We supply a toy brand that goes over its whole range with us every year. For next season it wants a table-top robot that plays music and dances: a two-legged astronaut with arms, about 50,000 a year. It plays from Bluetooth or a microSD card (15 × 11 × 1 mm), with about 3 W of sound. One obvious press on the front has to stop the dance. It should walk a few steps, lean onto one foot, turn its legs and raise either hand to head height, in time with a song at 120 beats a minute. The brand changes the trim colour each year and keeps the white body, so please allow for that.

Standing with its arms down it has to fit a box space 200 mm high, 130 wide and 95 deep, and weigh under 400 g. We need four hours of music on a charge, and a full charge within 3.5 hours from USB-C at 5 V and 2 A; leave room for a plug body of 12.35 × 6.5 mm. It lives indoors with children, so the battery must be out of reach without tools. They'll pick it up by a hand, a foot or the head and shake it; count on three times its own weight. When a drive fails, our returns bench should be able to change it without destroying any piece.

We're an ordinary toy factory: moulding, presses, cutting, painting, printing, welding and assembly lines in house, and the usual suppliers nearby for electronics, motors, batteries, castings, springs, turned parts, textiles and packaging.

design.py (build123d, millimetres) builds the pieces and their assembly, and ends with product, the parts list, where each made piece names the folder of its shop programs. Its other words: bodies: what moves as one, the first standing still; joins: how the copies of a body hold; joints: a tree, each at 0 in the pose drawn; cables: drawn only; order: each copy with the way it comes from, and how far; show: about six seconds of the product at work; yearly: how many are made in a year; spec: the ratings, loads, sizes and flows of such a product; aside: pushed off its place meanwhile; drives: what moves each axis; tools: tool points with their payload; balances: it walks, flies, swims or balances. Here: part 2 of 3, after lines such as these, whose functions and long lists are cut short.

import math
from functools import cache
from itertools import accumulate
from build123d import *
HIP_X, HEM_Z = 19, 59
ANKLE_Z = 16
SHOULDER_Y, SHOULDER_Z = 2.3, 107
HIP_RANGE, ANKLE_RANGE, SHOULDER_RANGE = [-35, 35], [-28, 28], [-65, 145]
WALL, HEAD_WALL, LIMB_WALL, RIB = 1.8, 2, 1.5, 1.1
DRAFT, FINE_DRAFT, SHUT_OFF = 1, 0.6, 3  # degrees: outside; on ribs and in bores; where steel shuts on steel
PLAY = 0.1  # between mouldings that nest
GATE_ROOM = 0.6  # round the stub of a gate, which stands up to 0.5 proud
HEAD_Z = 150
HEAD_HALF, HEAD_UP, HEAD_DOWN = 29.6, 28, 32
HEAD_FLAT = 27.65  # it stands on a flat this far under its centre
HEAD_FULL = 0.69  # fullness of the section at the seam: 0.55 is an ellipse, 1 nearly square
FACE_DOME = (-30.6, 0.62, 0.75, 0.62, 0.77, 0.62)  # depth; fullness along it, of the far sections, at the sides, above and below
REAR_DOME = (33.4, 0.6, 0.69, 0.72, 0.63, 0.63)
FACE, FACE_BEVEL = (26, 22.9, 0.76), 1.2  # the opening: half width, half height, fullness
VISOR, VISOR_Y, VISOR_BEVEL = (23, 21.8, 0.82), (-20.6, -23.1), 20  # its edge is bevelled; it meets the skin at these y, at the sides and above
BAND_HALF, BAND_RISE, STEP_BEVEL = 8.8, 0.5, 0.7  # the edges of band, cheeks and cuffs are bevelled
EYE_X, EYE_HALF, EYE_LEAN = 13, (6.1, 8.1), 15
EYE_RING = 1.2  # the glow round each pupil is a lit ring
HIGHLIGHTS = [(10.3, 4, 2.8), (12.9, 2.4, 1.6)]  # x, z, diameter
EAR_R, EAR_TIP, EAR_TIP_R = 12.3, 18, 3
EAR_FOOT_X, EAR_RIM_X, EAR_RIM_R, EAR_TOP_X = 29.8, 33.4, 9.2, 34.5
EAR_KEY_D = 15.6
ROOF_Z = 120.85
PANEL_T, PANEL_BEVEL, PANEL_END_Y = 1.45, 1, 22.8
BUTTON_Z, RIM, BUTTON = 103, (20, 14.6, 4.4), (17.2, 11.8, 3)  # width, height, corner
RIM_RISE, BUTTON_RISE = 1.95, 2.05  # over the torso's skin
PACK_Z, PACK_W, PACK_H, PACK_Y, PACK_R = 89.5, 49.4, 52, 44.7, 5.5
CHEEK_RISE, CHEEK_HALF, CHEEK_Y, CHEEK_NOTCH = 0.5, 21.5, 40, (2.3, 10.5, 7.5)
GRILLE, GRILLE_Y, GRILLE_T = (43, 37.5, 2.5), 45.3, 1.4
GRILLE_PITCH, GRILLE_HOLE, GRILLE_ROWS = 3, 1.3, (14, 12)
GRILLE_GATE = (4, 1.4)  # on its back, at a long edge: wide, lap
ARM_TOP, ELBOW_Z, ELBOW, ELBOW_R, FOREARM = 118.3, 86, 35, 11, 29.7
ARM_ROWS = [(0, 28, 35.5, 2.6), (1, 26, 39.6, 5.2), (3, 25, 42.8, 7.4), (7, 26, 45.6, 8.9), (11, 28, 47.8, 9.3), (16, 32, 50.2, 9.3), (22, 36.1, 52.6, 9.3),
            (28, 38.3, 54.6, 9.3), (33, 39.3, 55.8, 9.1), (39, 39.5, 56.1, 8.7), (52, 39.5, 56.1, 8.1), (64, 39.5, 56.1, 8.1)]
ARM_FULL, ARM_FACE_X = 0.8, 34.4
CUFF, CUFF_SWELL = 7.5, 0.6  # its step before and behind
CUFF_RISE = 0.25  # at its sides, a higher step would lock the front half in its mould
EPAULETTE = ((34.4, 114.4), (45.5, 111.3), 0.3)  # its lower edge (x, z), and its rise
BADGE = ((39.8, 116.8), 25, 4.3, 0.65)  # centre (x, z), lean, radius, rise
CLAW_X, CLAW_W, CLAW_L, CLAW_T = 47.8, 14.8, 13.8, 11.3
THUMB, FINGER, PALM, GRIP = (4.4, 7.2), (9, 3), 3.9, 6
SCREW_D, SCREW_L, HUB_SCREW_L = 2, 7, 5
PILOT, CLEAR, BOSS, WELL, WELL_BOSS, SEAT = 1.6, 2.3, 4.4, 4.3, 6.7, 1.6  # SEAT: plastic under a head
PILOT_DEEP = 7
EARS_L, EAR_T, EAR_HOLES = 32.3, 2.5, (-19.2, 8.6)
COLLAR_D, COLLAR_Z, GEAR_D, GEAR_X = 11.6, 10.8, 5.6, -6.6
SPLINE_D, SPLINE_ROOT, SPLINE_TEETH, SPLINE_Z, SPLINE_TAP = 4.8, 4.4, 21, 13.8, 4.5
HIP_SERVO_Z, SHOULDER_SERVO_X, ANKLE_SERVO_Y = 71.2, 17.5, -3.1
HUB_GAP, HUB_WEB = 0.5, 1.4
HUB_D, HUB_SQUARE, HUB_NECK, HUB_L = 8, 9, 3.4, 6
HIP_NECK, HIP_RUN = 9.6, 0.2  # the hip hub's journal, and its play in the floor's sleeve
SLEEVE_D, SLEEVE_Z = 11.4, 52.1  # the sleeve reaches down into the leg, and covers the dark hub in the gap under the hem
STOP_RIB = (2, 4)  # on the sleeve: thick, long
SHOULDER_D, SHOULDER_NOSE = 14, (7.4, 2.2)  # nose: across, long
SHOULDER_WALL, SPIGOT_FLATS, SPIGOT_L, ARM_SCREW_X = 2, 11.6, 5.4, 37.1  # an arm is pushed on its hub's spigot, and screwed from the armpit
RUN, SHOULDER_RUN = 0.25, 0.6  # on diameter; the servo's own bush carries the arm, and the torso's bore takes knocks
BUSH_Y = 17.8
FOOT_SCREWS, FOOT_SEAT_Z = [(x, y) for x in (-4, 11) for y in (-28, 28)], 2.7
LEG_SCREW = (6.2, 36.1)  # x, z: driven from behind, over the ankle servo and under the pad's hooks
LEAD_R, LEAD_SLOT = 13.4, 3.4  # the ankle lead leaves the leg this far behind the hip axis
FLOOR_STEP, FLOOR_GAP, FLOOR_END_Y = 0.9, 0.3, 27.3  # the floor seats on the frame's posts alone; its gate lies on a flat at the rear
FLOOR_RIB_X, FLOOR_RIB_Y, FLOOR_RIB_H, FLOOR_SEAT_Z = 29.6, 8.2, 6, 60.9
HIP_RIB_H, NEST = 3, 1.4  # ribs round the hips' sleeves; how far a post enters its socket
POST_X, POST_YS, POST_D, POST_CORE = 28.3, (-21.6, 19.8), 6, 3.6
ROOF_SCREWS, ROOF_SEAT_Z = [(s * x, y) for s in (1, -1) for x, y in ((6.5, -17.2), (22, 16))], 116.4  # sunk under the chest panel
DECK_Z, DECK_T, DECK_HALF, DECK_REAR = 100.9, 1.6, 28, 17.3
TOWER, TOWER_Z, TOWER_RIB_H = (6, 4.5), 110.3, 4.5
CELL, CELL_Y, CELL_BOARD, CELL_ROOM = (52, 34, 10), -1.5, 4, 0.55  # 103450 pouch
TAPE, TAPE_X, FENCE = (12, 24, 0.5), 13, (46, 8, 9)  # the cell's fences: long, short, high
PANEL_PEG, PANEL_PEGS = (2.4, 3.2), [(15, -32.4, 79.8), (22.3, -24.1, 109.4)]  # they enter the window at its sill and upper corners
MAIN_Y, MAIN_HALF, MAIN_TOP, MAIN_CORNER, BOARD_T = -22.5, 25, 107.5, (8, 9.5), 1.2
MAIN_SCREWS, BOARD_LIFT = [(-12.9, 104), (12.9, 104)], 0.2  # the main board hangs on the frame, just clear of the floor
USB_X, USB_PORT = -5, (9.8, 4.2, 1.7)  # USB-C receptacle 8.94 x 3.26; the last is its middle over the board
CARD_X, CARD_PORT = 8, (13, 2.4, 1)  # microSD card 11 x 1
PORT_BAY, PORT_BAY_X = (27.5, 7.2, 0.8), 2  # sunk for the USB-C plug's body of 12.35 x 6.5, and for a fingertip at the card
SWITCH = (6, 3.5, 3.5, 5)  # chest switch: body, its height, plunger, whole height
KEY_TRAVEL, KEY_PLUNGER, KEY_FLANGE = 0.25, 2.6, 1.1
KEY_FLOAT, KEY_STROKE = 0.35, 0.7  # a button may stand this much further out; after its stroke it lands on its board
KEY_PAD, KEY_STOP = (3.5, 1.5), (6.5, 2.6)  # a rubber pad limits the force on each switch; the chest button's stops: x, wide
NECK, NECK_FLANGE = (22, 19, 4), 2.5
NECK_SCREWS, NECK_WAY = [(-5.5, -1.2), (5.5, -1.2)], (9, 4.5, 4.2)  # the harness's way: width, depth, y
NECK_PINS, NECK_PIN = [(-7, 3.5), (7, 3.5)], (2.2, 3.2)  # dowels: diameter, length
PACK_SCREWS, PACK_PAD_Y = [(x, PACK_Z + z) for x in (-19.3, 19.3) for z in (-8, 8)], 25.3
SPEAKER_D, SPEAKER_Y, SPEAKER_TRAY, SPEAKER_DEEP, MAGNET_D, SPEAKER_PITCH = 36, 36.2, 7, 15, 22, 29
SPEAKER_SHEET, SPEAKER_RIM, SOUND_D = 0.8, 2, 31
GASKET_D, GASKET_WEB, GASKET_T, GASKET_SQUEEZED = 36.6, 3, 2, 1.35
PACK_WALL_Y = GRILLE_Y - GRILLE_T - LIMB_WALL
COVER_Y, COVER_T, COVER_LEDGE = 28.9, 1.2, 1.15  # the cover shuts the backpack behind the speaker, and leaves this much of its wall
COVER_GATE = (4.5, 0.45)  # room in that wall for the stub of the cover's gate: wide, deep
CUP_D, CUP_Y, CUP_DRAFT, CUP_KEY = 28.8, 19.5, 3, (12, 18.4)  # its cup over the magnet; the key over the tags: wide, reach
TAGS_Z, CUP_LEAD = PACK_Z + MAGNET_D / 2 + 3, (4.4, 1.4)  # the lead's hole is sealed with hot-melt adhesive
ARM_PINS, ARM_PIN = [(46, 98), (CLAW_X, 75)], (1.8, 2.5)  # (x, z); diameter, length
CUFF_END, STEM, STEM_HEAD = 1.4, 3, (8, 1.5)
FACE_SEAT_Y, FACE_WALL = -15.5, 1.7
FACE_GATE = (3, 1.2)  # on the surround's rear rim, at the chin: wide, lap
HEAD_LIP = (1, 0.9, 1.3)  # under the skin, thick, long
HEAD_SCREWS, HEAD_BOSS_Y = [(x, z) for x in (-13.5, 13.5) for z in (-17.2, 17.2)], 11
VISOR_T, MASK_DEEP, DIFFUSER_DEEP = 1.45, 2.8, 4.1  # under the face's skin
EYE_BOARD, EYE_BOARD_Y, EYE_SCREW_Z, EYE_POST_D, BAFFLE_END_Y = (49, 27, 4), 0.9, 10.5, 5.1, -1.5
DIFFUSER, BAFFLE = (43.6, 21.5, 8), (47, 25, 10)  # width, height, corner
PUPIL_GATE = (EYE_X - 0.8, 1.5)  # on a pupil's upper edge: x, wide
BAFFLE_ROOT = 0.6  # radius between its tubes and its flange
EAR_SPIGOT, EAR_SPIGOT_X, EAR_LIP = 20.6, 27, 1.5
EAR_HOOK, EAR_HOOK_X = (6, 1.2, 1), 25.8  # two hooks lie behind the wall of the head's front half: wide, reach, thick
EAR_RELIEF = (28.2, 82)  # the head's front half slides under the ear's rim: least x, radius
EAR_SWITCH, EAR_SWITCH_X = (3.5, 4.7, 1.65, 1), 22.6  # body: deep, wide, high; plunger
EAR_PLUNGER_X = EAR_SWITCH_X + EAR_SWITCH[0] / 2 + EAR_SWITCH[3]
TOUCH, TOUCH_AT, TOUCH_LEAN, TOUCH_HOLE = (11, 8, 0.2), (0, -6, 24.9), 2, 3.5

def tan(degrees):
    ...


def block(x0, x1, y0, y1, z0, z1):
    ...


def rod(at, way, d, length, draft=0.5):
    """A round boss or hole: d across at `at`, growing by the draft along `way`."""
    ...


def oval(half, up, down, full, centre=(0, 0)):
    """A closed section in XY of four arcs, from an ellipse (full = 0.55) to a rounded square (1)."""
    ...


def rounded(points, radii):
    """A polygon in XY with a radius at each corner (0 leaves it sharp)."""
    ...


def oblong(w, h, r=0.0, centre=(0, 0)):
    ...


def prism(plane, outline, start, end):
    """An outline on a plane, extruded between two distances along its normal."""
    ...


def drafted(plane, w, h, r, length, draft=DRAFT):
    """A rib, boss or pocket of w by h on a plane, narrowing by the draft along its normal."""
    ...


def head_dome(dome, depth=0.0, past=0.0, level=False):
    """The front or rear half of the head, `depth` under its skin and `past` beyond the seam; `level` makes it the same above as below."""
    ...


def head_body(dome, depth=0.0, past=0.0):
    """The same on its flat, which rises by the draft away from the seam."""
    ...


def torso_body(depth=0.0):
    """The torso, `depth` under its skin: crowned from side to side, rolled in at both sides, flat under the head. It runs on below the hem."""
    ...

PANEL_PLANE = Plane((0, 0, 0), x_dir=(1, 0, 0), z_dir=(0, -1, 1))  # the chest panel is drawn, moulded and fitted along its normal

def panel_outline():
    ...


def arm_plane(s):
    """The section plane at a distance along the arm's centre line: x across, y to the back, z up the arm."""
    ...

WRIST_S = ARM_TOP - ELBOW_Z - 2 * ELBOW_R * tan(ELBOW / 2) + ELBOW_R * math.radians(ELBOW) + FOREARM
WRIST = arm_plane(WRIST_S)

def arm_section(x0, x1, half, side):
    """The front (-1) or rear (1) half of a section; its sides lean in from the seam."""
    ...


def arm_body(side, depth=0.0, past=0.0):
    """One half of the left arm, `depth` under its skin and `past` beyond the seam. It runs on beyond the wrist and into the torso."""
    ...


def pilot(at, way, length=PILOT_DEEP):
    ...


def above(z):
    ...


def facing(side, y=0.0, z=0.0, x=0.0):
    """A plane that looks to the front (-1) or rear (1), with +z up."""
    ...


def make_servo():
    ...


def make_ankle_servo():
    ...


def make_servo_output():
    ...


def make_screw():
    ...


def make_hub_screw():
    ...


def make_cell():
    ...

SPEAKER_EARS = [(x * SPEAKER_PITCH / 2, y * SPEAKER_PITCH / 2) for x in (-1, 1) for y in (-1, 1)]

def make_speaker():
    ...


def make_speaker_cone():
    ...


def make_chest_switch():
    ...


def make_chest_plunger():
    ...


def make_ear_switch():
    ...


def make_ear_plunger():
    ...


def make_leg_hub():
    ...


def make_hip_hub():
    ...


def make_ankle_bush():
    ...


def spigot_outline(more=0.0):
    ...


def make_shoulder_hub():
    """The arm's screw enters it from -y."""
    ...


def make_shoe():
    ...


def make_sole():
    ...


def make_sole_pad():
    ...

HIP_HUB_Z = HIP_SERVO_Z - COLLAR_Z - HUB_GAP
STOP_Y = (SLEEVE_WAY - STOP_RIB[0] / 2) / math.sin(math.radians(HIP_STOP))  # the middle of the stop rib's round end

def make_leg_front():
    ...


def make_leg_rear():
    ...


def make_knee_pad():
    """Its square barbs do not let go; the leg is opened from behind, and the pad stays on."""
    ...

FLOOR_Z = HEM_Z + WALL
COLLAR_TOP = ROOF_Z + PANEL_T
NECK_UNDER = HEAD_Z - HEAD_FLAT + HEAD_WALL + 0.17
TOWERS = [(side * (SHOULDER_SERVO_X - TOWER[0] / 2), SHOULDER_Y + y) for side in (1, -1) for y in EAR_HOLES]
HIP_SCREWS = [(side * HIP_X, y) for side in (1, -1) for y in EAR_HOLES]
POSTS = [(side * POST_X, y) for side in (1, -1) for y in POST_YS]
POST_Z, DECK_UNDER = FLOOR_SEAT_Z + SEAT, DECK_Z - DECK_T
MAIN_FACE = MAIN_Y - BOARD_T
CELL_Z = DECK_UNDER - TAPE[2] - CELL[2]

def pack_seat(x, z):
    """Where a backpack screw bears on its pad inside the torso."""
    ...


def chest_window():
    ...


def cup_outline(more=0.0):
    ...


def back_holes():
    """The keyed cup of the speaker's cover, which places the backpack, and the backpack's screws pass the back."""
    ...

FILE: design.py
def make_torso_shell():
    within = torso_body(WALL / 2)
    with BuildPart() as shell:
        add(torso_body())
        add(torso_body(WALL), mode=Mode.SUBTRACT)
        add(torso_body(FLOOR_STEP + 0.05).split(above(FLOOR_Z + FLOOR_GAP), Keep.BOTTOM), mode=Mode.SUBTRACT)  # step for the floor
        split(bisect_by=above(HEM_Z))
        add(chest_window(), mode=Mode.SUBTRACT)
        for x, y in ROOF_SCREWS:  # sockets on the frame's upper posts, with a lead-in
            mouth = Vector(x, y, ROOF_SEAT_Z - SEAT - NEST)
            add(rod(mouth, (0, 0, 1), WELL_BOSS, 10, FINE_DRAFT) & within)
            add([rod(mouth, (0, 0, 1), BOSS + 2 * PLAY, NEST, -DRAFT), rod(mouth, (0, 0, 1), BOSS + 1, 0.5, -45), rod(mouth, (0, 0, 1), CLEAR, 5, 0),
                 rod((x, y, ROOF_SEAT_Z), (0, 0, 1), WELL, 6, FINE_DRAFT)], mode=Mode.SUBTRACT)
        add([rod((x, y, ROOF_Z - 3), (0, 0, 1), NECK_PIN[0] + PLAY, 4, 0) for x, y in NECK_PINS], mode=Mode.SUBTRACT)
        for x, y in NECK_SCREWS:
            add([rod((x, y, COLLAR_TOP), (0, 0, -1), BOSS, 2, 0), rod((x, y, ROOF_Z - 1), (0, 0, -1), BOSS, 3.5, -FINE_DRAFT)])
            add(pilot((x, y, COLLAR_TOP), (0, 0, -1)), mode=Mode.SUBTRACT)
        add(prism(Plane.XY, oblong(*NECK_WAY[:2], 1.5, (0, NECK_WAY[2])), ROOF_Z - 3, ROOF_Z + 1), mode=Mode.SUBTRACT)
        for x, low in PACK_SCREWS[::2]:  # flat pads for the backpack's screws
            add(drafted(Plane(pack_seat(x, low - 3) + (0, 2, 0)), 5, 4, 0, 45, -FINE_DRAFT) & within)
        add(back_holes(), mode=Mode.SUBTRACT)
        with BuildSketch(Plane.YZ):  # bores for the shoulder hubs
            with Locations((SHOULDER_Y, SHOULDER_Z)):
                Circle((SHOULDER_D + SHOULDER_RUN) / 2)
        extrude(amount=40, both=True, mode=Mode.SUBTRACT)
    return shell.part


def port_bay(more=0.0):
    wide, deep, sunk = PORT_BAY
    return prism(above(HEM_Z), oblong(wide + 2 * more, deep + 2 * more, 2 + more, (PORT_BAY_X, MAIN_FACE - USB_PORT[2])), -1, sunk + more)


def make_torso_floor():
    """It carries both legs, each hip hub in a sleeve of its own; the servos only turn them."""
    ears, (front, rear) = HIP_SERVO_Z - EAR_T, POST_YS
    middle, collar_z = (MAIN_Y + MAIN_FACE) / 2, HIP_SERVO_Z - COLLAR_Z - PLAY
    hips = [(HIP_X, 0), (-HIP_X, 0)]
    with BuildPart() as floor:
        add(torso_body(FLOOR_STEP + 0.05 + PLAY) & block(-40, 40, -40, FLOOR_END_Y, HEM_Z, FLOOR_Z))
        with BuildSketch(above(FLOOR_Z)):  # ribs from the hips to the screws
            with Locations(*[(x, (front + rear) / 2) for x in (-FLOOR_RIB_X, FLOOR_RIB_X)]):
                Rectangle(RIB + 0.2, rear - front - POST_D)
            with Locations((0, FLOOR_RIB_Y)):
                Rectangle(2 * FLOOR_RIB_X, RIB + 0.2)
        extrude(amount=FLOOR_RIB_H, taper=FINE_DRAFT)
        with BuildSketch(above(FLOOR_Z)):  # rings round the servos' collars, tied to the ribs and bosses
            Rectangle(2 * FLOOR_RIB_X, LIMB_WALL)
            with Locations(*hips):
                Circle(COLLAR_D / 2 + LIMB_WALL)
                Rectangle(LIMB_WALL, -EAR_HOLES[0], align=(Align.CENTER, Align.MAX))
                with Locations((0, GEAR_X)):
                    Circle(GEAR_D / 2 + LIMB_WALL)
        extrude(amount=HIP_RIB_H)
        for x, y in hips:
            add(rod((x, y, HEM_Z), (0, 0, -1), SLEEVE_D, HEM_Z - SLEEVE_Z, -FINE_DRAFT))
            add(drafted(Plane((x, STOP_Y / 2, HEM_Z)), STOP_RIB[0], STOP_Y + STOP_RIB[0], STOP_RIB[0] / 2 - 0.05, -STOP_RIB[1], FINE_DRAFT))
            add([rod((x, y, HIP_HUB_Z - HIP_NECK), (0, 0, 1), HUB_D + HIP_RUN, HIP_NECK + 1, -FINE_DRAFT),
                 rod((x, y, SLEEVE_Z), (0, 0, 1), HUB_D + 1, 0.6, -45)], mode=Mode.SUBTRACT)
        add([rod((x, y, POST_Z), (0, 0, -1), WELL_BOSS, POST_Z - FLOOR_Z, FINE_DRAFT) for x, y in POSTS])
        for x, y in POSTS[1::2]:  # sockets for the frame's rear posts
            mouth, post = Vector(x, y, POST_Z + NEST), POST_D - 2 * (DECK_UNDER - POST_Z) * tan(FINE_DRAFT)
            add(rod(mouth, (0, 0, -1), post + 2 * RIB, mouth.Z - FLOOR_Z, FINE_DRAFT))
            add([rod(mouth, (0, 0, -1), post + 2 * PLAY, NEST, -DRAFT), rod(mouth, (0, 0, -1), post + 1, 0.5, -45)], mode=Mode.SUBTRACT)
        add([block(side * (MAIN_HALF - 3.5), side * (MAIN_HALF + 1.8), middle - 2.3, middle + 2.3, FLOOR_Z, POST_Z - 0.1) for side in (-1, 1)])
        add(Solid.make_loft([above(z) * oblong(2 * (MAIN_HALF + gap), BOARD_T + 2 * gap, 0, (0, middle))  # the main board's corners stand in these
                             for z, gap in ((FLOOR_Z, PLAY), (FLOOR_Z + 0.8, PLAY + 0.02), (POST_Z, PLAY + 0.6))], ruled=True), mode=Mode.SUBTRACT)
        add([rod((x, y, ears), (0, 0, -1), BOSS - 0.1, ears - FLOOR_Z, FINE_DRAFT) for x, y in HIP_SCREWS])
        add([pilot((x, y, ears), (0, 0, -1)) for x, y in HIP_SCREWS], mode=Mode.SUBTRACT)
        add([rod((x, y, FLOOR_SEAT_Z), (0, 0, -1), WELL, 3) + rod((x, y, HEM_Z), (0, 0, 1), CLEAR, 6, 0) for x, y in POSTS], mode=Mode.SUBTRACT)
        for x, y in hips:  # each servo's collar is centred over its sleeve
            add([rod((x, y, collar_z), (0, 0, 1), COLLAR_D + PLAY, 4, DRAFT), rod((x, GEAR_X, collar_z), (0, 0, 1), GEAR_D + 0.6, 4, DRAFT)], mode=Mode.SUBTRACT)
        with BuildSketch(above(HEM_Z)):
            with Locations(*hips):  # the ankle lead swings in this, and its plug of 4 x 2.8 passes
                SlotArc(Edge.make_circle(LEAD_R, start_angle=90 + HIP_RANGE[0], end_angle=90 + HIP_RANGE[1]), LEAD_SLOT)
            for x, (w, h, up) in ((USB_X, USB_PORT), (CARD_X, CARD_PORT)):
                with Locations((x, MAIN_FACE - up)):
                    RectangleRounded(w, h, h / 3)
        extrude(amount=WALL, mode=Mode.SUBTRACT)
        add(port_bay(), mode=Mode.SUBTRACT)
    return floor.part


def board_seat(x, z):
    """What lies before a lug of the frame: its flat for the main board, and its screw's hole."""
    return block(x - BOSS / 2 - 0.5, x + BOSS / 2 + 0.5, MAIN_Y - 20, MAIN_Y, DECK_UNDER, z + BOSS) + pilot((x, MAIN_Y, z), (0, 1, 0))


def make_servo_frame():
    long, short, high = FENCE
    edge, fence, top = MAIN_Y + 2 * PLAY, RIB + 0.2, ROOF_SEAT_Z - SEAT
    with BuildPart() as frame:
        with BuildSketch(above(DECK_UNDER)):
            with Locations((0, (edge + DECK_REAR) / 2)):
                Rectangle(2 * DECK_HALF, DECK_REAR - edge)
            for (x, y), upper in zip(POSTS, ROOF_SCREWS):  # brackets out to the lower posts
                end = upper if y > 0 else (x, y + POST_D)
                SlotCenterPoint((Vector(x, y) + Vector(end)) / 2, end, POST_D + 0.2)
        extrude(amount=DECK_T)
        add([rod((x, y, DECK_UNDER), (0, 0, -1), POST_D, DECK_UNDER - POST_Z, -FINE_DRAFT) for x, y in POSTS])  # the floor is screwed to these
        add([rod((x, y, DECK_Z), (0, 0, -1), POST_CORE, DECK_Z - POST_Z - PILOT_DEEP, -FINE_DRAFT) + pilot((x, y, POST_Z), (0, 0, 1), PILOT_DEEP + 1)
             for x, y in POSTS], mode=Mode.SUBTRACT)
        for side in (-1, 1):  # fences round the cell; its lead leaves before the short ones
            add(drafted(Plane((0, CELL_Y + side * ((CELL[1] + fence) / 2 + CELL_ROOM - 0.05), DECK_UNDER)), long, fence, 0, -high, FINE_DRAFT))
            add(drafted(Plane((side * ((CELL[0] + fence) / 2 + CELL_ROOM), CELL_Y + 3.5 + short / 2, DECK_UNDER)), fence, short, 0, -high, FINE_DRAFT))
        for x, y in TOWERS:  # each takes an ear of a shoulder servo
            add(drafted(Plane((x + math.copysign(0.2, x), y, DECK_Z)), TOWER[0] + 0.4, TOWER[1], 0, TOWER_Z - DECK_Z, FINE_DRAFT))
            add(block(math.copysign(SHOULDER_SERVO_X, x), math.copysign(SHOULDER_SERVO_X + 1, x), y - 3, y + 3, DECK_Z, TOWER_Z), mode=Mode.SUBTRACT)
        add([drafted(Plane((0, y, DECK_Z)), 2 * x, DECK_T, 0, TOWER_RIB_H, FINE_DRAFT) for x, y in TOWERS if x > 0])
        add([rod((x, y, top), (0, 0, -1), BOSS, top - DECK_Z, FINE_DRAFT) for x, y in ROOF_SCREWS])  # the shell is screwed to these
        add([pilot((x, y, top), (0, 0, -1), 12) for x, y in ROOF_SCREWS], mode=Mode.SUBTRACT)
        for x, z in MAIN_SCREWS:  # lugs for the main board
            front, rear = MAIN_Y - 0.5, TOWERS[0][1]
            add(drafted(Plane((x, (front + rear) / 2, DECK_UNDER)), BOSS, rear - front, 0, z + BOSS / 2 - DECK_UNDER, FINE_DRAFT))
            add(board_seat(x, z), mode=Mode.SUBTRACT)
        add([pilot((math.copysign(SHOULDER_SERVO_X, x), y, SHOULDER_Z), (-x, 0, 0)) for x, y in TOWERS], mode=Mode.SUBTRACT)
    return frame.part


def make_cell_tape():
    with BuildPart() as tape:
        with BuildSketch():
            RectangleRounded(*TAPE[:2], 1)
        extrude(amount=TAPE[2])
    return tape.part


def make_main_board():
    low, (dx, dz) = FLOOR_Z + BOARD_LIFT, MAIN_CORNER
    with BuildPart() as board:
        with BuildSketch():
            Polygon((-MAIN_HALF, low), (MAIN_HALF, low), (MAIN_HALF, MAIN_TOP - dz), (MAIN_HALF - dx, MAIN_TOP), (dx - MAIN_HALF, MAIN_TOP),
                    (-MAIN_HALF, MAIN_TOP - dz), align=None)
            with Locations(*MAIN_SCREWS):
                Circle(1.1, mode=Mode.SUBTRACT)
        extrude(amount=BOARD_T)
    return board.part


def through_chest(size, more=0.0):
    """An oblong of the chest button, drawn through the chest."""
    w, h, r = size
    return prism(Plane.XZ, oblong(w + 2 * more, h + 2 * more, r + more, (0, BUTTON_Z)), 22, 40)


def neck_opening():
    return Solid.extrude(above(ROOF_Z - 1) * Face(oblong(NECK[0] - 4.5, NECK[1] - 4.5, 2, (0, 1.6))), PANEL_PLANE.z_dir * 5)


def panel_pegs():
    d, long = PANEL_PEG
    way = PANEL_PLANE.z_dir
    return [rod(Vector(s * x, y, z) - way * long, way, d, long + 4, DRAFT) & torso_body(-PANEL_T / 2) for x, y, z in PANEL_PEGS for s in (1, -1)]


def make_chest_panel():
    with BuildPart() as panel:
        add(torso_body(-PANEL_T) & prism(PANEL_PLANE, panel_outline(), 40, 140))
        edges = [e for f in panel.faces() if f.normal_at().dot(PANEL_PLANE.z_dir) > 0.3 for e in f.edges()]
        chamfer([e for e in edges if sum(e.is_same(other) for other in edges) == 1], PANEL_BEVEL)
        add(torso_body(-0.03), mode=Mode.SUBTRACT)
        add([through_chest(RIM, 0.05), neck_opening()], mode=Mode.SUBTRACT)
        split(bisect_by=facing(1, PANEL_END_Y), keep=Keep.BOTTOM)
        add(panel_pegs())
    return panel.part.solids().sort_by(Axis.Z)[-1]


def make_button_rim():
    with BuildPart() as rim:
        add(through_chest(RIM) & torso_body(-RIM_RISE))
        add(through_chest(RIM, 1.3) & torso_body())  # flange, left unplated and cemented behind the panel
        add([torso_body(KEY_FLANGE), through_chest(BUTTON, 0.2)], mode=Mode.SUBTRACT)
    return rim.part


def make_chest_button():
    (w, h, r), (stop_x, stop_w) = BUTTON, KEY_STOP
    at, inside = facing(-1, 0, BUTTON_Z), KEY_FLANGE + KEY_FLOAT
    with BuildPart() as button:
        add(drafted(at.offset(26), w + 0.12, h + 0.12, r, 11, FINE_DRAFT) & torso_body(-BUTTON_RISE))
        add(through_chest(BUTTON, 1.2) & torso_body(inside))
        add(torso_body(inside + KEY_FLANGE), mode=Mode.SUBTRACT)
        add(drafted(at.offset(25), w - 2.2, h - 2.2, r - 1.1, 12, FINE_DRAFT) & torso_body(LIMB_WALL - BUTTON_RISE), mode=Mode.SUBTRACT)
        within = torso_body(LIMB_WALL / 2 - BUTTON_RISE)
        add(rod((0, MAIN_FACE - SWITCH[3] - KEY_PAD[1], BUTTON_Z), (0, -1, 0), KEY_PLUNGER, 6, DRAFT) & within)
        for side in (-1, 1):  # stops, either side of the switch
            add(drafted(facing(-1, MAIN_FACE - KEY_STROKE, BUTTON_Z, side * stop_x), stop_w, RIB + 0.1, 0, 12, -FINE_DRAFT) & within)
    return button.part


def make_key_pad():
    d, thick = KEY_PAD
    with BuildPart() as pad:
        with BuildSketch():
            Circle(d / 2)
        extrude(amount=thick)
    return pad.part


def make_neck():
    w, d, r = NECK
    with BuildPart() as neck:
        with BuildSketch(above(COLLAR_TOP)):
            RectangleRounded(w, d, r)
        extrude(amount=NECK_UNDER - COLLAR_TOP)
        with BuildSketch(above(NECK_UNDER)):  # the head halves close under this flange
            RectangleRounded(w + 2 * NECK_FLANGE, d + 2 * NECK_FLANGE, r + NECK_FLANGE)
        extrude(amount=SEAT)
        with BuildSketch(above(COLLAR_TOP + SEAT)):
            RectangleRounded(w - 2 * SEAT, d - 2 * SEAT, r - SEAT)
        extrude(amount=5, mode=Mode.SUBTRACT)
        with BuildSketch(above(COLLAR_TOP)):
            with Locations(*NECK_SCREWS):
                Circle(CLEAR / 2)
            with Locations((0, NECK_WAY[2])):
                RectangleRounded(*NECK_WAY[:2], 1.5)
        extrude(amount=SEAT, mode=Mode.SUBTRACT)
        add([rod((x, y, COLLAR_TOP), (0, 0, -1), *NECK_PIN, -FINE_DRAFT) for x, y in NECK_PINS])
        chamfer(neck.edges().group_by(Axis.Z)[0], 0.3)
    return neck.part


# ======================================================================== Backpack

@cache
def pack_body(depth=0.0):
    with BuildPart() as body:
        add(drafted(facing(1, 25, PACK_Z), PACK_W + 0.3 - 2 * depth, PACK_H + 0.3 - 2 * depth, 0, PACK_Y - 25 - depth, FINE_DRAFT))
        fillet(body.edges().filter_by(Axis.X).group_by(Axis.Y)[-1], PACK_R - depth)
        fillet([e for e in body.edges() if abs(e.center().X) > 20 and e.center().Y > 26], max(WALL - depth, 0.5))
    return body.part


def make_backpack():
    notch, outer, inner = CHEEK_NOTCH
    cheek = [(25, -CHEEK_HALF - 0.2), (CHEEK_Y, -CHEEK_HALF), (CHEEK_Y, -outer), (CHEEK_Y - notch, -inner), (CHEEK_Y - notch, inner),
             (CHEEK_Y, outer), (CHEEK_Y, CHEEK_HALF), (25, CHEEK_HALF + 0.2)]
    centre, seat = Vector(0, 0, PACK_Z), SPEAKER_Y + SPEAKER_RIM + GASKET_SQUEEZED
    ears = [centre + (x, SPEAKER_Y + SPEAKER_SHEET, z) for x, z in SPEAKER_EARS]
    with BuildPart() as pack:
        add(prism(Plane.YZ, Pos(0, PACK_Z) * rounded(cheek, [0, 2.5, 2, 2, 2, 2, 2.5, 0]), -30, 30) &
            drafted(facing(1, 25, PACK_Z), PACK_W + 0.3 + 2 * CHEEK_RISE, 60, 0, 20, FINE_DRAFT))
        chamfer([e for e in pack.edges() if abs(e.center().X) > PACK_W / 2 and e.center().Y > 26], STEP_BEVEL)
        add(pack_body())
        add(pack_body(WALL).split(facing(1, PACK_WALL_Y), Keep.BOTTOM), mode=Mode.SUBTRACT)
        add(pack_body(COVER_LEDGE).split(facing(1, COVER_Y + COVER_T), Keep.BOTTOM), mode=Mode.SUBTRACT)  # rebate for the cover
        add(prism(facing(1), oblong(COVER_GATE[0], 2 * COVER_GATE[1], 0, (0, PACK_Z - PACK_H / 2 + COVER_LEDGE)), 25, COVER_Y + COVER_T), mode=Mode.SUBTRACT)
        add(prism(facing(1), oblong(GRILLE[0] + 2 * PLAY, GRILLE[1] + 2 * PLAY, GRILLE[2] + PLAY, (0, PACK_Z)), GRILLE_Y - GRILLE_T, 50), mode=Mode.SUBTRACT)
        add(rod(centre + (0, seat, 0), (0, 1, 0), GASKET_D + 2, PACK_WALL_Y - seat, DRAFT))  # seat for the gasket
        add([rod(at, (0, 1, 0), BOSS - 0.3, PACK_WALL_Y - at.Y, FINE_DRAFT) for at in ears])
        add([rod((x, 25, z), (0, 1, 0), BOSS - 0.4, PACK_WALL_Y - 25, FINE_DRAFT) for x, z in PACK_SCREWS])
        add(rod(centre + (0, seat, 0), (0, 1, 0), SOUND_D, 8, DRAFT), mode=Mode.SUBTRACT)
        with BuildSketch(facing(1, GRILLE_Y - GRILLE_T, PACK_Z)):  # room for the stub of the grille's gate, whichever way up it is fitted
            with PolarLocations(GRILLE[1] / 2 + PLAY, 2, start_angle=90):
                Rectangle(GRILLE_GATE[1] + GATE_ROOM, GRILLE_GATE[0] + 2 * GATE_ROOM, align=(Align.MAX, Align.CENTER))
        extrude(amount=-GATE_ROOM, mode=Mode.SUBTRACT)
        add([pilot(at, (0, 1, 0), 8) for at in ears] + [pilot((x, 26, z), (0, 1, 0), 13) for x, z in PACK_SCREWS], mode=Mode.SUBTRACT)
        add(torso_body(), mode=Mode.SUBTRACT)
    return pack.part


def make_speaker_cover():
    """Glued all round and at the bosses, it makes the backpack a closed box."""
    back = COVER_Y + COVER_T
    with BuildPart() as cover:
        add(pack_body(COVER_LEDGE + PLAY) & block(-40, 40, COVER_Y, back, 0, 200))
        extrude(facing(1, COVER_Y) * cup_outline(), CUP_Y - COVER_Y, taper=CUP_DRAFT)
        extrude(facing(1, back) * cup_outline(COVER_T * (tan(CUP_DRAFT) - 1)), CUP_Y - COVER_Y, taper=CUP_DRAFT, mode=Mode.SUBTRACT)
        end, floor, front, rear = cover.faces().filter_by(Axis.Y).sort_by(Axis.Y)
        corners = [(floor.edges() + front.inner_wires().edges(), COVER_T / 2), (end.edges() + rear.inner_wires().edges(), 1.5 * COVER_T)]
        for edges, radius in corners:  # inside, and one wall more outside
            fillet(edges, radius)
        with BuildSketch(facing(1, CUP_Y)):
            with Locations((0, TAGS_Z)):
                SlotOverall(*CUP_LEAD)
            with Locations(*PACK_SCREWS):
                Circle(BOSS / 2)
        extrude(amount=back - CUP_Y, mode=Mode.SUBTRACT)
    return cover.part


def make_grille():
    across, up = GRILLE_ROWS
    with BuildPart() as grille:
        with BuildSketch():
            RectangleRounded(*GRILLE)
        extrude(amount=GRILLE_T)
        chamfer(grille.edges().group_by(Axis.Z)[-1], 0.4)
        with BuildSketch():
            with Locations(*GridLocations(GRILLE_PITCH, GRILLE_PITCH, across, up), *GridLocations(GRILLE_PITCH, GRILLE_PITCH, across - 1, up - 1)):
                Circle(GRILLE_HOLE / 2)
        extrude(amount=GRILLE_T, mode=Mode.SUBTRACT)
    return grille.part


def make_speaker_gasket():
    with BuildPart() as gasket:
        with BuildSketch():
            Circle(GASKET_D / 2)
            Circle(GASKET_D / 2 - GASKET_WEB, mode=Mode.SUBTRACT)
        extrude(amount=GASKET_T)
    return gasket.part


# ======================================================================== Arm: side is -1 for the front half, 1 for the rear

def arm_beyond(side, shift=0.0):
    """All that lies on the other half's side of the seam, moved by `shift` into this half."""
    reach = 70
    knee_y, knee_z = SHOULDER_Y + side * shift, ELBOW_Z - side * shift * tan(ELBOW / 2)
    low = (knee_y - reach * tan(ELBOW), knee_z - reach)
    corners = [(knee_y, knee_z + reach), (knee_y, knee_z), low, (-side * 80, low[1]), (-side * 80, knee_z + reach)]
    return prism(Plane.YZ, rounded(corners, [0, ELBOW_R + side * shift, 0, 0, 0]), -10, 100)

def cuff(side, end, past):
    _, x0, x1, half = ARM_ROWS[-1]
    x0, x1, start = x0 - CUFF_RISE, x1 + CUFF_RISE, WRIST_S - CUFF
    ring = lambda s, g: arm_plane(s) * Pos(0, -side * past) * Wire([*arm_section(x0, x1, half + g + past, side), Edge.make_line((x0, 0), (x1, 0))])
    return Solid.make_loft([ring(start, CUFF_RISE / 2), ring(start + STEP_BEVEL, CUFF_SWELL), ring(end, CUFF_SWELL)], ruled=True)


def arm_face(side, x):
    """The arm's flat toward the torso, with its draft."""
    return Plane((x, SHOULDER_Y, 0), z_dir=(1, -side * tan(FINE_DRAFT), 0))


def arm_pins():
    return [Vector(x, SHOULDER_Y - max(ELBOW_Z - z, 0) * tan(ELBOW), z) for x, z in ARM_PINS]


ARM_SEAT_Z = SHOULDER_Z - SHOULDER_D / 2 - SEAT


def arm_openings():
    """The socket for the hub's spigot, the screw's hole, and the notch in the armpit for its head and the driver."""
    hub, seat = Plane((ARM_FACE_X, SHOULDER_Y, SHOULDER_Z), x_dir=(0, 1, 0), z_dir=(1, 0, 0)), above(ARM_SEAT_Z)
    socket = Solid.extrude((hub.offset(-2) * spigot_outline(0.04)).face(), (SPIGOT_L + 3.2, 0, 0))
    notch = oblong(10, WELL, WELL / 2 - 0.1, (ARM_SCREW_X + WELL / 2 - 5, SHOULDER_Y))
    return [socket, prism(seat, notch, -15, 0), rod((ARM_SCREW_X, SHOULDER_Y, ARM_SEAT_Z - 1), (0, 0, 1), CLEAR, SEAT + 2, 0)]


@cache
def arm_half(side):
    (ax, az), (bx, bz), pad = EPAULETTE
    (cx, cz), lean, radius, rise = BADGE
    with BuildPart() as arm:
        add(arm_body(side, 0, 0.3).split(WRIST.offset(CUFF_END + 1), Keep.TOP))
        add(arm_body(side, -pad, 0.5).split(Plane((ax, SHOULDER_Y, az), z_dir=(az - bz, -side * 0.2, bx - ax)), Keep.TOP))
        up = Vector(tan(lean), 0, 1).normalized()
        add(arm_body(side, -rise, 0.7) & rod(Vector(cx, SHOULDER_Y, cz) - up * 2.5, up, 2 * radius, 6, 0))
        add(cuff(side, WRIST_S - (side > 0) * (CUFF_END + 0.03), 0.2))
        split(bisect_by=arm_face(side, ARM_FACE_X))
        room = arm_body(side, LIMB_WALL, 0.9).split(WRIST.offset(CUFF_END if side < 0 else 0), Keep.TOP).split(arm_face(side, ARM_FACE_X + LIMB_WALL), Keep.TOP)
        pocket = drafted(facing(side, SHOULDER_Y + side * 12, SHOULDER_Z - 6, ARM_FACE_X), 2 * (SPIGOT_L + 0.9), 36, 0, -16, FINE_DRAFT)  # wall round the hub and its screw
        bosses = [rod(at - (0, side * 3, 0), (0, side, 0), 4, 16, FINE_DRAFT) for at in arm_pins()]
        add(room - pocket - bosses, mode=Mode.SUBTRACT)
        add(arm_beyond(side), mode=Mode.SUBTRACT)
        add(arm_openings(), mode=Mode.SUBTRACT)
    return arm.part


def claw_slot():
    return WRIST * block(CLAW_X - STEM / 2 - 0.05, CLAW_X + STEM / 2 + 0.05, -CLAW_T / 2 - 0.05, 10, -1, CUFF_END + 0.2)


def make_left_arm_front():
    d, long = ARM_PIN
    with BuildPart() as arm:
        add(arm_half(-1))
        add(cuff(1, WRIST_S, 0.2).split(WRIST.offset(CUFF_END), Keep.BOTTOM) - arm_beyond(1))  # it carries the whole end of the cuff
        add(claw_slot(), mode=Mode.SUBTRACT)
        add([rod(at - (0, 1, 0), (0, 1, 0), d, long + 1, -FINE_DRAFT) for at in arm_pins()])
    return arm.part


def make_left_arm_rear():
    d, long = ARM_PIN
    half = ARM_ROWS[-1][3]
    with BuildPart() as arm:
        add(arm_half(1))
        add(WRIST * block(CLAW_X - STEM / 2, CLAW_X + STEM / 2, half - LIMB_WALL + 0.1, half + CUFF_SWELL - 0.1, 0, CUFF_END + 0.5))  # closes the claw's slot
        add([rod(at - (0, 1, 0), (0, 1, 0), d + 0.08, long + 1.8, -FINE_DRAFT) for at in arm_pins()], mode=Mode.SUBTRACT)
    return arm.part


def make_right_arm_front():
    return mirror(make_left_arm_front(), about=Plane.YZ)


def make_right_arm_rear():
    return mirror(make_left_arm_rear(), about=Plane.YZ)


def make_claw():
    """The cuff's end lies on y = 0; the thumb is at -x."""
    (thumb, thumb_l), (finger, finger_t), (head, head_t), half, neck = THUMB, FINGER, STEM_HEAD, CLAW_W / 2, CUFF_END + 0.1
    grip = thumb - half
    corners = [(-half, 0), (-half, -thumb_l), (grip, -thumb_l), (grip, -PALM), (grip + GRIP, -PALM), (grip + GRIP, finger_t - CLAW_L),
               (half - finger, finger_t - CLAW_L), (half - finger, -CLAW_L),
               (half, -CLAW_L), (half, 0), (STEM / 2, 0), (STEM / 2, neck), (head / 2, neck), (head / 2, neck + head_t), (-head / 2, neck + head_t),
               (-head / 2, neck), (-STEM / 2, neck), (-STEM / 2, 0)]
    with BuildPart() as claw:
        outline = Face(rounded(corners, [0, 1, 0.8, 2.4, 2.9, 0.6, 0.8, 0.8, 1.6] + [0] * 9))
        for way in (1, -1):
            extrude(outline, CLAW_T / 2, dir=(0, 0, way), taper=FINE_DRAFT)
        fillet([e for e in claw.edges() if abs(e.center().Z) > CLAW_T / 2 - 0.01 and e.center().Y < -0.5], 0.5)
    return claw.part


# ======================================================================== Head

def seam_ring(depth, start, end):
    """The head's section at its seam, `depth` under the skin, from y = start to end."""
    section = oval(HEAD_HALF - depth, HEAD_UP - depth, HEAD_DOWN - depth, HEAD_FULL)
    return prism(Plane.XZ, section, -start, -end).split(above(depth - HEAD_FLAT), Keep.TOP)


def through_face(less, draft, start=FACE_SEAT_Y):
    half, high, full = FACE
    ring = lambda y, g: facing(-1, y) * oval(half - g, high - g, high - g, full)
    return Solid.make_loft([ring(y, less + (FACE_SEAT_Y - y) * tan(draft)) for y in (start, FACE_SEAT_Y - 20)], ruled=True)


def through_eye(side, more, start=FACE_SEAT_Y, end=-32, draft=0.0):
    ring = lambda y, g: facing(-1, y) * Pos(side * EYE_X, 0) * Rot(0, 0, side * EYE_LEAN) * oval(EYE_HALF[0] + g, EYE_HALF[1] + g, EYE_HALF[1] + g, 0.55)
    return Solid.make_loft([ring(start, more), ring(end, more - abs(end - start) * tan(draft))], ruled=True)


def head_openings(side):
    """Notches at the seam, for the neck and the ears."""
    w, d, r = NECK
    end, far = w / 2 + 0.05, side * (d / 2 + 0.05)
    mouth = end + (d / 2 + 2) * tan(SHUT_OFF)
    neck = rounded([(-mouth, -2 * side), (mouth, -2 * side), (end, far), (-end, far)], [0, 0, r, r])
    return [prism(above(-HEAD_FLAT), neck, -4, 4), rod((-40, 0, 0), (1, 0, 0), EAR_SPIGOT + 0.1, 80, 0)]


def make_head_front():
    under, thick, long = HEAD_LIP
    back = FACE_SEAT_Y + FACE_WALL
    land = Plane(TOUCH_AT, z_dir=(0, -tan(TOUCH_LEAN), 1))
    stub = prism(facing(1, FACE_SEAT_Y, -FACE[1]), oblong(FACE_GATE[0] + 2 * GATE_ROOM, 2 * (FACE_GATE[1] + GATE_ROOM)), 0, GATE_ROOM)
    with BuildPart() as head:
        add(head_body(FACE_DOME) - through_face(0, -FINE_DRAFT, back))
        chamfer([e for e in head.edges() if e.bounding_box().max.Y < FACE_SEAT_Y and e.bounding_box().min.Z > -FACE[1] - 1], FACE_BEVEL)
        add(head_body(FACE_DOME).split(facing(1, FACE_SEAT_Y), Keep.TOP) - stub)  # the face's seat, with room for the stub of the surround's gate
        add(head_body(FACE_DOME, HEAD_WALL, 0.5).split(facing(1, back), Keep.TOP).split(land, Keep.BOTTOM), mode=Mode.SUBTRACT)
        add(seam_ring(under, 0, long) - seam_ring(under + thick, -1, 2 * long))
        add(head_openings(-1), mode=Mode.SUBTRACT)
        add([rod((x, HEAD_BOSS_Y, z), (0, -1, 0), WELL_BOSS - 0.1, HEAD_BOSS_Y - back, FINE_DRAFT) for x, z in HEAD_SCREWS])
        add([rod((0, EYE_BOARD_Y, z), (0, -1, 0), EYE_POST_D, EYE_BOARD_Y - back, FINE_DRAFT) for z in (-EYE_SCREW_Z, EYE_SCREW_Z)])
        for x, z in HEAD_SCREWS:
            add([rod((x, HEAD_BOSS_Y - SEAT, z), (0, -1, 0), WELL, 25, FINE_DRAFT), rod((x, HEAD_BOSS_Y, z), (0, -1, 0), CLEAR, 2, 0)], mode=Mode.SUBTRACT)
        add([pilot((0, EYE_BOARD_Y, z), (0, -1, 0), 12) for z in (-EYE_SCREW_Z, EYE_SCREW_Z)], mode=Mode.SUBTRACT)
        add([through_eye(side, EYE_RING + 1.45, back + 0.1, FACE_SEAT_Y - 0.1) for side in (-1, 1)], mode=Mode.SUBTRACT)
        add([through_eye(side, EYE_RING + 1.55 + BAFFLE_ROOT, back + 0.1, back - BAFFLE_ROOT - 0.1, 45) for side in (-1, 1)], mode=Mode.SUBTRACT)  # lead-in for the baffle
    return head.part


def head_band(more=0.0):
    band = head_dome(REAR_DOME, -BAND_RISE - more) & drafted(facing(1, 2), 70, 2 * (BAND_HALF + more + STEP_BEVEL), 0, 35, FINE_DRAFT)
    return band.chamfer(STEP_BEVEL, None, [e for e in band.edges() if abs(e.center().Z) > BAND_HALF - 1 and e.center().Y > EAR_R])


def make_head_rear():
    under, _, long = HEAD_LIP
    with BuildPart() as head:
        add([head_body(REAR_DOME), head_band()])
        add(head_body(REAR_DOME, HEAD_WALL, 0.5), mode=Mode.SUBTRACT)
        add([seam_ring(under - 0.08, -1, long + 0.2), *head_openings(1)], mode=Mode.SUBTRACT)
        add([rod((x, HEAD_BOSS_Y, z), (0, 1, 0), BOSS - 0.3, 20, FINE_DRAFT) & head_body(REAR_DOME, HEAD_WALL / 2, 0.3) for x, z in HEAD_SCREWS])
        add([pilot((x, HEAD_BOSS_Y, z), (0, 1, 0), 9 if z > 0 else 11) for x, z in HEAD_SCREWS], mode=Mode.SUBTRACT)
    return head.part


def face_layer(outer, inner, outline):
    """What lies within an outline between two depths under the face's skin."""
    return (outline & head_dome(FACE_DOME, outer)) - head_dome(FACE_DOME, inner)


def visor_edge(more=0.0):
    def ring(y):
        half, high = [size + more + (skin - y) * tan(VISOR_BEVEL) for size, skin in zip(VISOR, VISOR_Y)]
        return facing(-1, y) * oval(half, high, high, VISOR[2])

    return Solid.make_loft([ring(FACE_SEAT_Y), ring(FACE_SEAT_Y - 20)], ruled=True)


def make_visor_surround():
    with BuildPart() as surround:
        add(through_face(0.05, FINE_DRAFT) & head_dome(FACE_DOME))
        add(visor_edge(0.15) - head_dome(FACE_DOME, VISOR_T + 0.03), mode=Mode.SUBTRACT)  # its floor is the eye mask
        add(through_face(1.3, FINE_DRAFT) & head_dome(FACE_DOME, MASK_DEEP), mode=Mode.SUBTRACT)
        add([through_eye(side, EYE_RING + 0.05) for side in (-1, 1)], mode=Mode.SUBTRACT)
    return surround.part


def make_visor():
    with BuildPart() as visor:
        add(face_layer(0, VISOR_T, visor_edge()))
    return visor.part


def highlights(side, more=0.0):
    return [rod((side * x, FACE_SEAT_Y, z), (0, -1, 0), d + 2 * more, 20, 0) for x, z, d in HIGHLIGHTS]


def make_eye_diffuser():
    gate_x, gate_w = PUPIL_GATE
    with BuildPart() as diffuser:
        add(face_layer(MASK_DEEP + 0.03, DIFFUSER_DEEP, prism(Plane.XZ, oblong(*DIFFUSER), -FACE_SEAT_Y, 35)))
        for side in (-1, 1):  # the ring and highlights of each eye come up through the mask
            room = oblong(gate_w + 2 * GATE_ROOM, 2 * (0.8 + GATE_ROOM), GATE_ROOM)  # for the stub of the pupil's gate
            stub = prism(facing(-1, 0, EYE_HALF[1] - 1, side * gate_x), room, 0, 35)
            ring = through_eye(side, EYE_RING) - through_eye(side, 0) - stub
            add([face_layer(VISOR_T + 0.1, MASK_DEEP + 0.6, light) for light in (ring, *highlights(side))])
    return diffuser.part


def make_left_pupil():
    with BuildPart() as pupil:
        add(face_layer(VISOR_T + 0.1, MASK_DEEP, through_eye(1, -0.15)))
        add(highlights(1, 0.05), mode=Mode.SUBTRACT)
    return pupil.part


def make_right_pupil():
    return mirror(make_left_pupil(), about=Plane.YZ)


def make_light_baffle():
    back = FACE_SEAT_Y + FACE_WALL
    with BuildPart() as baffle:
        with BuildSketch(facing(1, back)):
            RectangleRounded(*BAFFLE)
            with Locations((0, EYE_SCREW_Z + 2), (0, -EYE_SCREW_Z - 2)):
                SlotCenterToCenter(4, EYE_POST_D + 0.6, rotation=90, mode=Mode.SUBTRACT)
        extrude(amount=RIB)
        for side in (-1, 1):  # a tube from the lamps to each eye
            add([through_eye(side, EYE_RING + 1.35, back, -30, FINE_DRAFT) & head_dome(FACE_DOME, DIFFUSER_DEEP + 0.15),
                 through_eye(side, EYE_RING + 1.35, back, BAFFLE_END_Y, FINE_DRAFT)])
            add([through_eye(side, EYE_RING, back, end, -FINE_DRAFT) for end in (-32, 0)], mode=Mode.SUBTRACT)
        flange = baffle.faces().filter_by(Axis.Y).sort_by(SortBy.AREA)[-2:]
        fillet([edge for face in flange for edge in face.inner_wires().edges()], BAFFLE_ROOT)
    return baffle.part


def make_eye_board():
    w, h, corner = EYE_BOARD
    with BuildPart() as board:
        with BuildSketch() as outline:
            Rectangle(w, h)
            chamfer(outline.vertices(), corner)
            with Locations((0, EYE_SCREW_Z), (0, -EYE_SCREW_Z)):
                Circle(1.1, mode=Mode.SUBTRACT)
        extrude(amount=BOARD_T)
    return board.part


def make_touch_plate():
    with BuildPart() as plate:
        with BuildSketch():
            RectangleRounded(*TOUCH[:2], 1.5)
            with Locations((TOUCH_HOLE, 0)):
                Circle(0.6, mode=Mode.SUBTRACT)  # its wire is soldered here
        extrude(amount=TOUCH[2])
    return plate.part


def teardrop(r, tip, tip_r):
    middle = tip - tip_r
    a = math.acos((r - tip_r) / middle)
    big, small = [[Vector(x + radius * math.cos(a), way * radius * math.sin(a)) for way in (1, -1)] for x, radius in ((0, r), (middle, tip_r))]
    return Wire([Edge.make_three_point_arc(big[0], (-r, 0), big[1]), Edge.make_line(big[1], small[1]),
                 Edge.make_three_point_arc(small[1], (tip, 0), small[0]), Edge.make_line(small[0], big[0])])


def ear_relief(more=0.0):
    """What the head's front half sweeps as it closes on the ear."""
    x, r = EAR_RELIEF
    seam = prism(Plane.XZ, oval(HEAD_HALF + more, HEAD_DOWN + more, HEAD_DOWN + more, HEAD_FULL), 0, 2 * EAR_R)
    return seam - rod((x + more + r, 1, 0), (0, -1, 0), 2 * r, 30, 0)


def make_ear():
    lip, bore = EAR_RIM_X - EAR_LIP, EAR_SPIGOT - 2 * RIB
    wide, reach, thick = EAR_HOOK
    rings = [(24, EAR_R + 0.1, EAR_TIP + 0.5, EAR_TIP_R), (EAR_FOOT_X, EAR_R, EAR_TIP - 0.6, EAR_TIP_R), (EAR_RIM_X, EAR_RIM_R, EAR_RIM_R + 0.6, EAR_RIM_R - 2)]
    with BuildPart() as ear:
        add(Solid.make_loft([Plane.YZ.offset(x) * teardrop(*sizes) for x, *sizes in rings], ruled=True))
        for seat in (head_dome(FACE_DOME, -0.05, 0, True), head_dome(REAR_DOME, -0.05, 0, True), head_band(0.1), ear_relief(0.06)):
            add(seat, mode=Mode.SUBTRACT)
        add(rod((EAR_FOOT_X + 0.6, 0, 0), (-1, 0, 0), EAR_SPIGOT + 0.04, EAR_FOOT_X + 0.6 - EAR_SPIGOT_X, -FINE_DRAFT))
        band = block(EAR_HOOK_X - thick, EAR_SPIGOT_X, -wide - PLAY, -PLAY, -EAR_R, EAR_R)
        add([rod((x, 0, 0), (-1, 0, 0), d, x - EAR_HOOK_X + thick, 0) & band  # hooks, above and below
             for x, d in ((EAR_SPIGOT_X, EAR_SPIGOT - PLAY), (EAR_HOOK_X, EAR_SPIGOT + 2 * reach))])
        add([rod((lip, 0, 0), (-1, 0, 0), bore, 10, FINE_DRAFT), rod((lip, 0, 0), (1, 0, 0), EAR_KEY_D + 0.4, 3, 0)], mode=Mode.SUBTRACT)
    return ear.part


def make_ear_button():
    """Its skirt lands on the eye board's edge."""
    r, flange, stem = EAR_KEY_D / 2, EAR_SPIGOT / 2 - RIB - 0.55, KEY_PLUNGER / 2
    edge, crown, front = EAR_RIM_X - 0.2, EAR_TOP_X, EAR_RIM_X - EAR_LIP - KEY_FLOAT
    skirt, tip = EYE_BOARD[0] / 2 + KEY_STROKE, EAR_PLUNGER_X + KEY_PAD[1]
    with BuildPart() as button:
        with BuildSketch():
            with BuildLine():
                TangentArc((crown, 0), (edge, r), tangent=(0, 1))
                Polyline((edge, r), (front, r), (front, flange), (front - KEY_FLANGE, flange), (front - KEY_FLANGE, r - 0.1), (skirt, r - 0.17),
                         (skirt, r - 1.25), (edge - 1, r - 1.35), (crown - 1.45, stem + 0.12), (tip, stem), (tip, 0), (crown, 0))
            make_face()
        revolve(axis=Axis.X)
    return button.part


# ======================================================================== Places

SIDES = {"left": 1, "right": -1}
X, Y, Z = Vector(1, 0, 0), Vector(0, 1, 0), Vector(0, 0, 1)


def at(origin, z_dir=Z, x_dir=None):
    return Location(Plane(origin, x_dir=x_dir, z_dir=z_dir))


HEAD = Pos(0, 0, HEAD_Z)
LEGS = [Pos(s * HIP_X, 0, 0) for s in (1, -1)]
FEET = [Pos(s * HIP_X, 0, 0) * Rot(0, 0, 90 - 90 * s) for s in (1, -1)]
EARS = [HEAD * Rot(0, 90 - 90 * s, 0) for s in (1, -1)]
HIP_SERVOS = [at((s * HIP_X, 0, HIP_SERVO_Z), -Z, Y) for s in (1, -1)]
SHOULDER_SERVOS = [at((s * SHOULDER_SERVO_X, SHOULDER_Y, SHOULDER_Z), s * X, Y) for s in (1, -1)]
ANKLE_SERVOS = [at((s * HIP_X, ANKLE_SERVO_Y, ANKLE_Z), -Y, -Z) for s in (1, -1)]
SHOULDER_SPLINES = [place * Rot(0, 0, 90 - 90 * s) for place, s in zip(SHOULDER_SERVOS, (1, -1))]
OUTPUTS = HIP_SERVOS + ANKLE_SERVOS + SHOULDER_SPLINES
ON_SPLINE = Pos(0, 0, COLLAR_Z + HUB_GAP)
CLAWS = [at(WRIST.origin + s * CLAW_X * X, -s * WRIST.y_dir, s * X) for s in (1, -1)]
SPEAKER = at((0, SPEAKER_Y, PACK_Z), Y, X)
CHEST_SWITCH = at((0, MAIN_FACE, BUTTON_Z), -Y, X)
EAR_SWITCHES = [at((s * EAR_SWITCH_X, EYE_BOARD_Y, HEAD_Z), -Y, s * X) for s in (1, -1)]
KEY_PADS = [*[at((s * EAR_PLUNGER_X, 0, HEAD_Z), s * X) for s in (1, -1)], CHEST_SWITCH * Pos(0, 0, SWITCH[3])]
SCREWS = {  # where each head bears, and the way it looks
    "hips": [((x, y, HIP_SERVO_Z), Z) for x, y in HIP_SCREWS],
    "roof": [((x, y, ROOF_SEAT_Z), Z) for x, y in ROOF_SCREWS],
    "floor": [((x, y, FLOOR_SEAT_Z), -Z) for x, y in POSTS],
    "shoulders": [((math.copysign(SHOULDER_SERVO_X + EAR_T, x), y, SHOULDER_Z), (x, 0, 0)) for x, y in TOWERS],
    "speaker": [((x, SPEAKER_Y, PACK_Z + z), -Y) for x, z in SPEAKER_EARS],
    "backpack": [(pack_seat(x, z), -Y) for x, z in PACK_SCREWS],
    "neck": [((x, y, COLLAR_TOP + SEAT), Z) for x, y in NECK_SCREWS],
    "eye board": [((0, EYE_BOARD_Y + BOARD_T, HEAD_Z + s * EYE_SCREW_Z), Y) for s in (1, -1)],
    "head": [((x, HEAD_BOSS_Y - SEAT, HEAD_Z + z), -Y) for x, z in HEAD_SCREWS],
    **{f"{name} leg": [((s * HIP_X + k * LEG_SCREW[0], SEAT, LEG_SCREW[1]), Y) for k in (1, -1)] for name, s in SIDES.items()},
    **{f"{name} foot": [((s * (HIP_X + x), y, FOOT_SEAT_Z), -Z) for x, y in FOOT_SCREWS] for name, s in SIDES.items()},
    "main board": [((x, MAIN_FACE, z), -Y) for x, z in MAIN_SCREWS],
    **{f"{name} arm": [((s * ARM_SCREW_X, SHOULDER_Y, ARM_SEAT_Z), -Z)] for name, s in SIDES.items()},
}


def screws(group):
    groups = list(SCREWS)
    first = sum(len(SCREWS[g]) for g in groups[:groups.index(group)])
    return [f"Screw-{first + k + 1}" for k in range(len(SCREWS[group]))]


if __name__ == "__main__":
    servo, ankle_servo, output = make_servo(), make_ankle_servo(), make_servo_output()
    hip_hub, leg_hub, shoulder_hub = make_hip_hub(), make_leg_hub(), make_shoulder_hub()
    leg_front, leg_rear, knee_pad, bush, key_pad = make_leg_front(), make_leg_rear(), make_knee_pad(), make_ankle_bush(), make_key_pad()
    shoe, sole, sole_pad, claw, tape = make_shoe(), make_sole(), make_sole_pad(), make_claw(), make_cell_tape()
    ear, ear_button, ear_switch, ear_plunger, tapping_screw, hub_screw = make_ear(), make_ear_button(), make_ear_switch(), make_ear_plunger(), make_screw(), make_hub_screw()
    assembly = Compound(children=[
        Pos() * make_torso_floor(),  # Torso floor-1
        Pos() * make_torso_shell(),  # Torso shell-1
        Pos() * make_servo_frame(),  # Servo frame-1
        *[place * servo for place in HIP_SERVOS + SHOULDER_SERVOS],  # Servo
        *[place * output for place in HIP_SERVOS + SHOULDER_SPLINES],  # Servo output
        *[place * ankle_servo for place in ANKLE_SERVOS],  # Ankle servo
        *[place * output for place in ANKLE_SERVOS],  # Ankle servo output
        *[place * ON_SPLINE * hip_hub for place in HIP_SERVOS],  # Hip hub
        *[place * ON_SPLINE * leg_hub for place in ANKLE_SERVOS],  # Leg hub
        *[place * ON_SPLINE * shoulder_hub for place in SHOULDER_SPLINES],  # Shoulder hub
        *[place * Pos(0, 0, SPLINE_Z + HUB_WEB) * hub_screw for place in OUTPUTS],  # Hub screw
        *[Pos(s * TAPE_X, CELL_Y, DECK_UNDER - TAPE[2]) * tape for s in (1, -1)],  # Cell tape
        Pos(0, CELL_Y, CELL_Z) * make_cell(),  # Cell-1
        at((0, MAIN_Y, 0), -Y, X) * make_main_board(),  # Main board-1
        CHEST_SWITCH * make_chest_switch(),  # Chest switch-1
        CHEST_SWITCH * make_chest_plunger(),  # Chest switch plunger-1
        Pos() * make_chest_panel(),  # Chest panel-1
        Pos() * make_button_rim(),  # Button rim-1
        Pos() * make_chest_button(),  # Chest button-1
        Pos() * make_backpack(),  # Backpack-1
        at((0, GRILLE_Y - GRILLE_T, PACK_Z), Y, X) * make_grille(),  # Grille-1
        SPEAKER * make_speaker(),  # Speaker-1
        SPEAKER * make_speaker_cone(),  # Speaker cone-1
        SPEAKER * Pos(0, 0, SPEAKER_RIM + GASKET_SQUEEZED - GASKET_T) * make_speaker_gasket(),  # Speaker gasket-1
        Pos() * make_speaker_cover(),  # Speaker cover-1
        Pos() * make_neck(),  # Neck-1
        HEAD * make_head_front(),  # Head front-1
        HEAD * make_head_rear(),  # Head rear-1
        HEAD * make_visor_surround(),  # Visor surround-1
        HEAD * make_visor(),  # Visor-1
        HEAD * make_eye_diffuser(),  # Eye diffuser-1
        HEAD * make_left_pupil(),  # Left pupil-1
        HEAD * make_right_pupil(),  # Right pupil-1
        HEAD * make_light_baffle(),  # Light baffle-1
        at((0, EYE_BOARD_Y + BOARD_T, HEAD_Z), -Y, X) * make_eye_board(),  # Eye board-1
        HEAD * Pos(TOUCH_AT) * Rot(TOUCH_LEAN, 0, 0) * Pos(0, 0, -TOUCH[2]) * make_touch_plate(),  # Touch plate-1
        *[place * ear_switch for place in EAR_SWITCHES],  # Ear switch
        *[place * ear_plunger for place in EAR_SWITCHES],  # Ear switch plunger
        *[place * ear for place in EARS],  # Ear
        *[place * ear_button for place in EARS],  # Ear button
        *[place * key_pad for place in KEY_PADS],  # Key pad
        Pos() * make_left_arm_front(),  # Left arm front-1
        Pos() * make_left_arm_rear(),  # Left arm rear-1
        Pos() * make_right_arm_front(),  # Right arm front-1
        Pos() * make_right_arm_rear(),  # Right arm rear-1
        *[place * claw for place in CLAWS],  # Claw
        *[place * leg_front for place in LEGS],  # Leg front
        *[place * leg_rear for place in LEGS],  # Leg rear
        *[place * knee_pad for place in LEGS],  # Knee pad
        *[place * at((0, BUSH_Y, ANKLE_Z), Y, X) * bush for place in LEGS],  # Ankle bush
        *[place * shoe for place in FEET],  # Shoe
        *[place * sole for place in FEET],  # Sole
        *[place * sole_pad for place in FEET],  # Sole pad
        *[at(seat, way) * tapping_screw for group in SCREWS.values() for seat, way in group],  # Screw
    ])


# ======================================================================== Product

WHITE, GREY, DARK, BLACK = "#f2f2f2 plastic", "#919193 plastic", "#38383a plastic", "#050505 plastic"
SERVO = "hobby servo micro 9 g, POM gears 260:1, potentiometer, 270 deg, 0.16 N m at 5 V, 0.55 A, JST SH plug"
ANKLE_SERVO = "hobby servo micro 9 g without ears, POM gears 260:1, potentiometer, 0.16 N m at 5 V, 0.55 A, JST SH plug"
LOUDSPEAKER = "full-range loudspeaker 36 x 15, neodymium, 3 ohm, 5 W"
CHEST_KEY, EAR_KEY = "tactile switch 6 x 6 x 5, surface mount, 1.6 N", "side-push tactile switch EVQPUK 4.7 x 3.5, surface mount, 1.6 N"
OUTPUT_THREAD = [{"male": False, "d": SCREW_D, "pitch": 0.4, "from": [0, 0, SPLINE_Z], "to": [0, 0, SPLINE_Z - SPLINE_TAP]}]
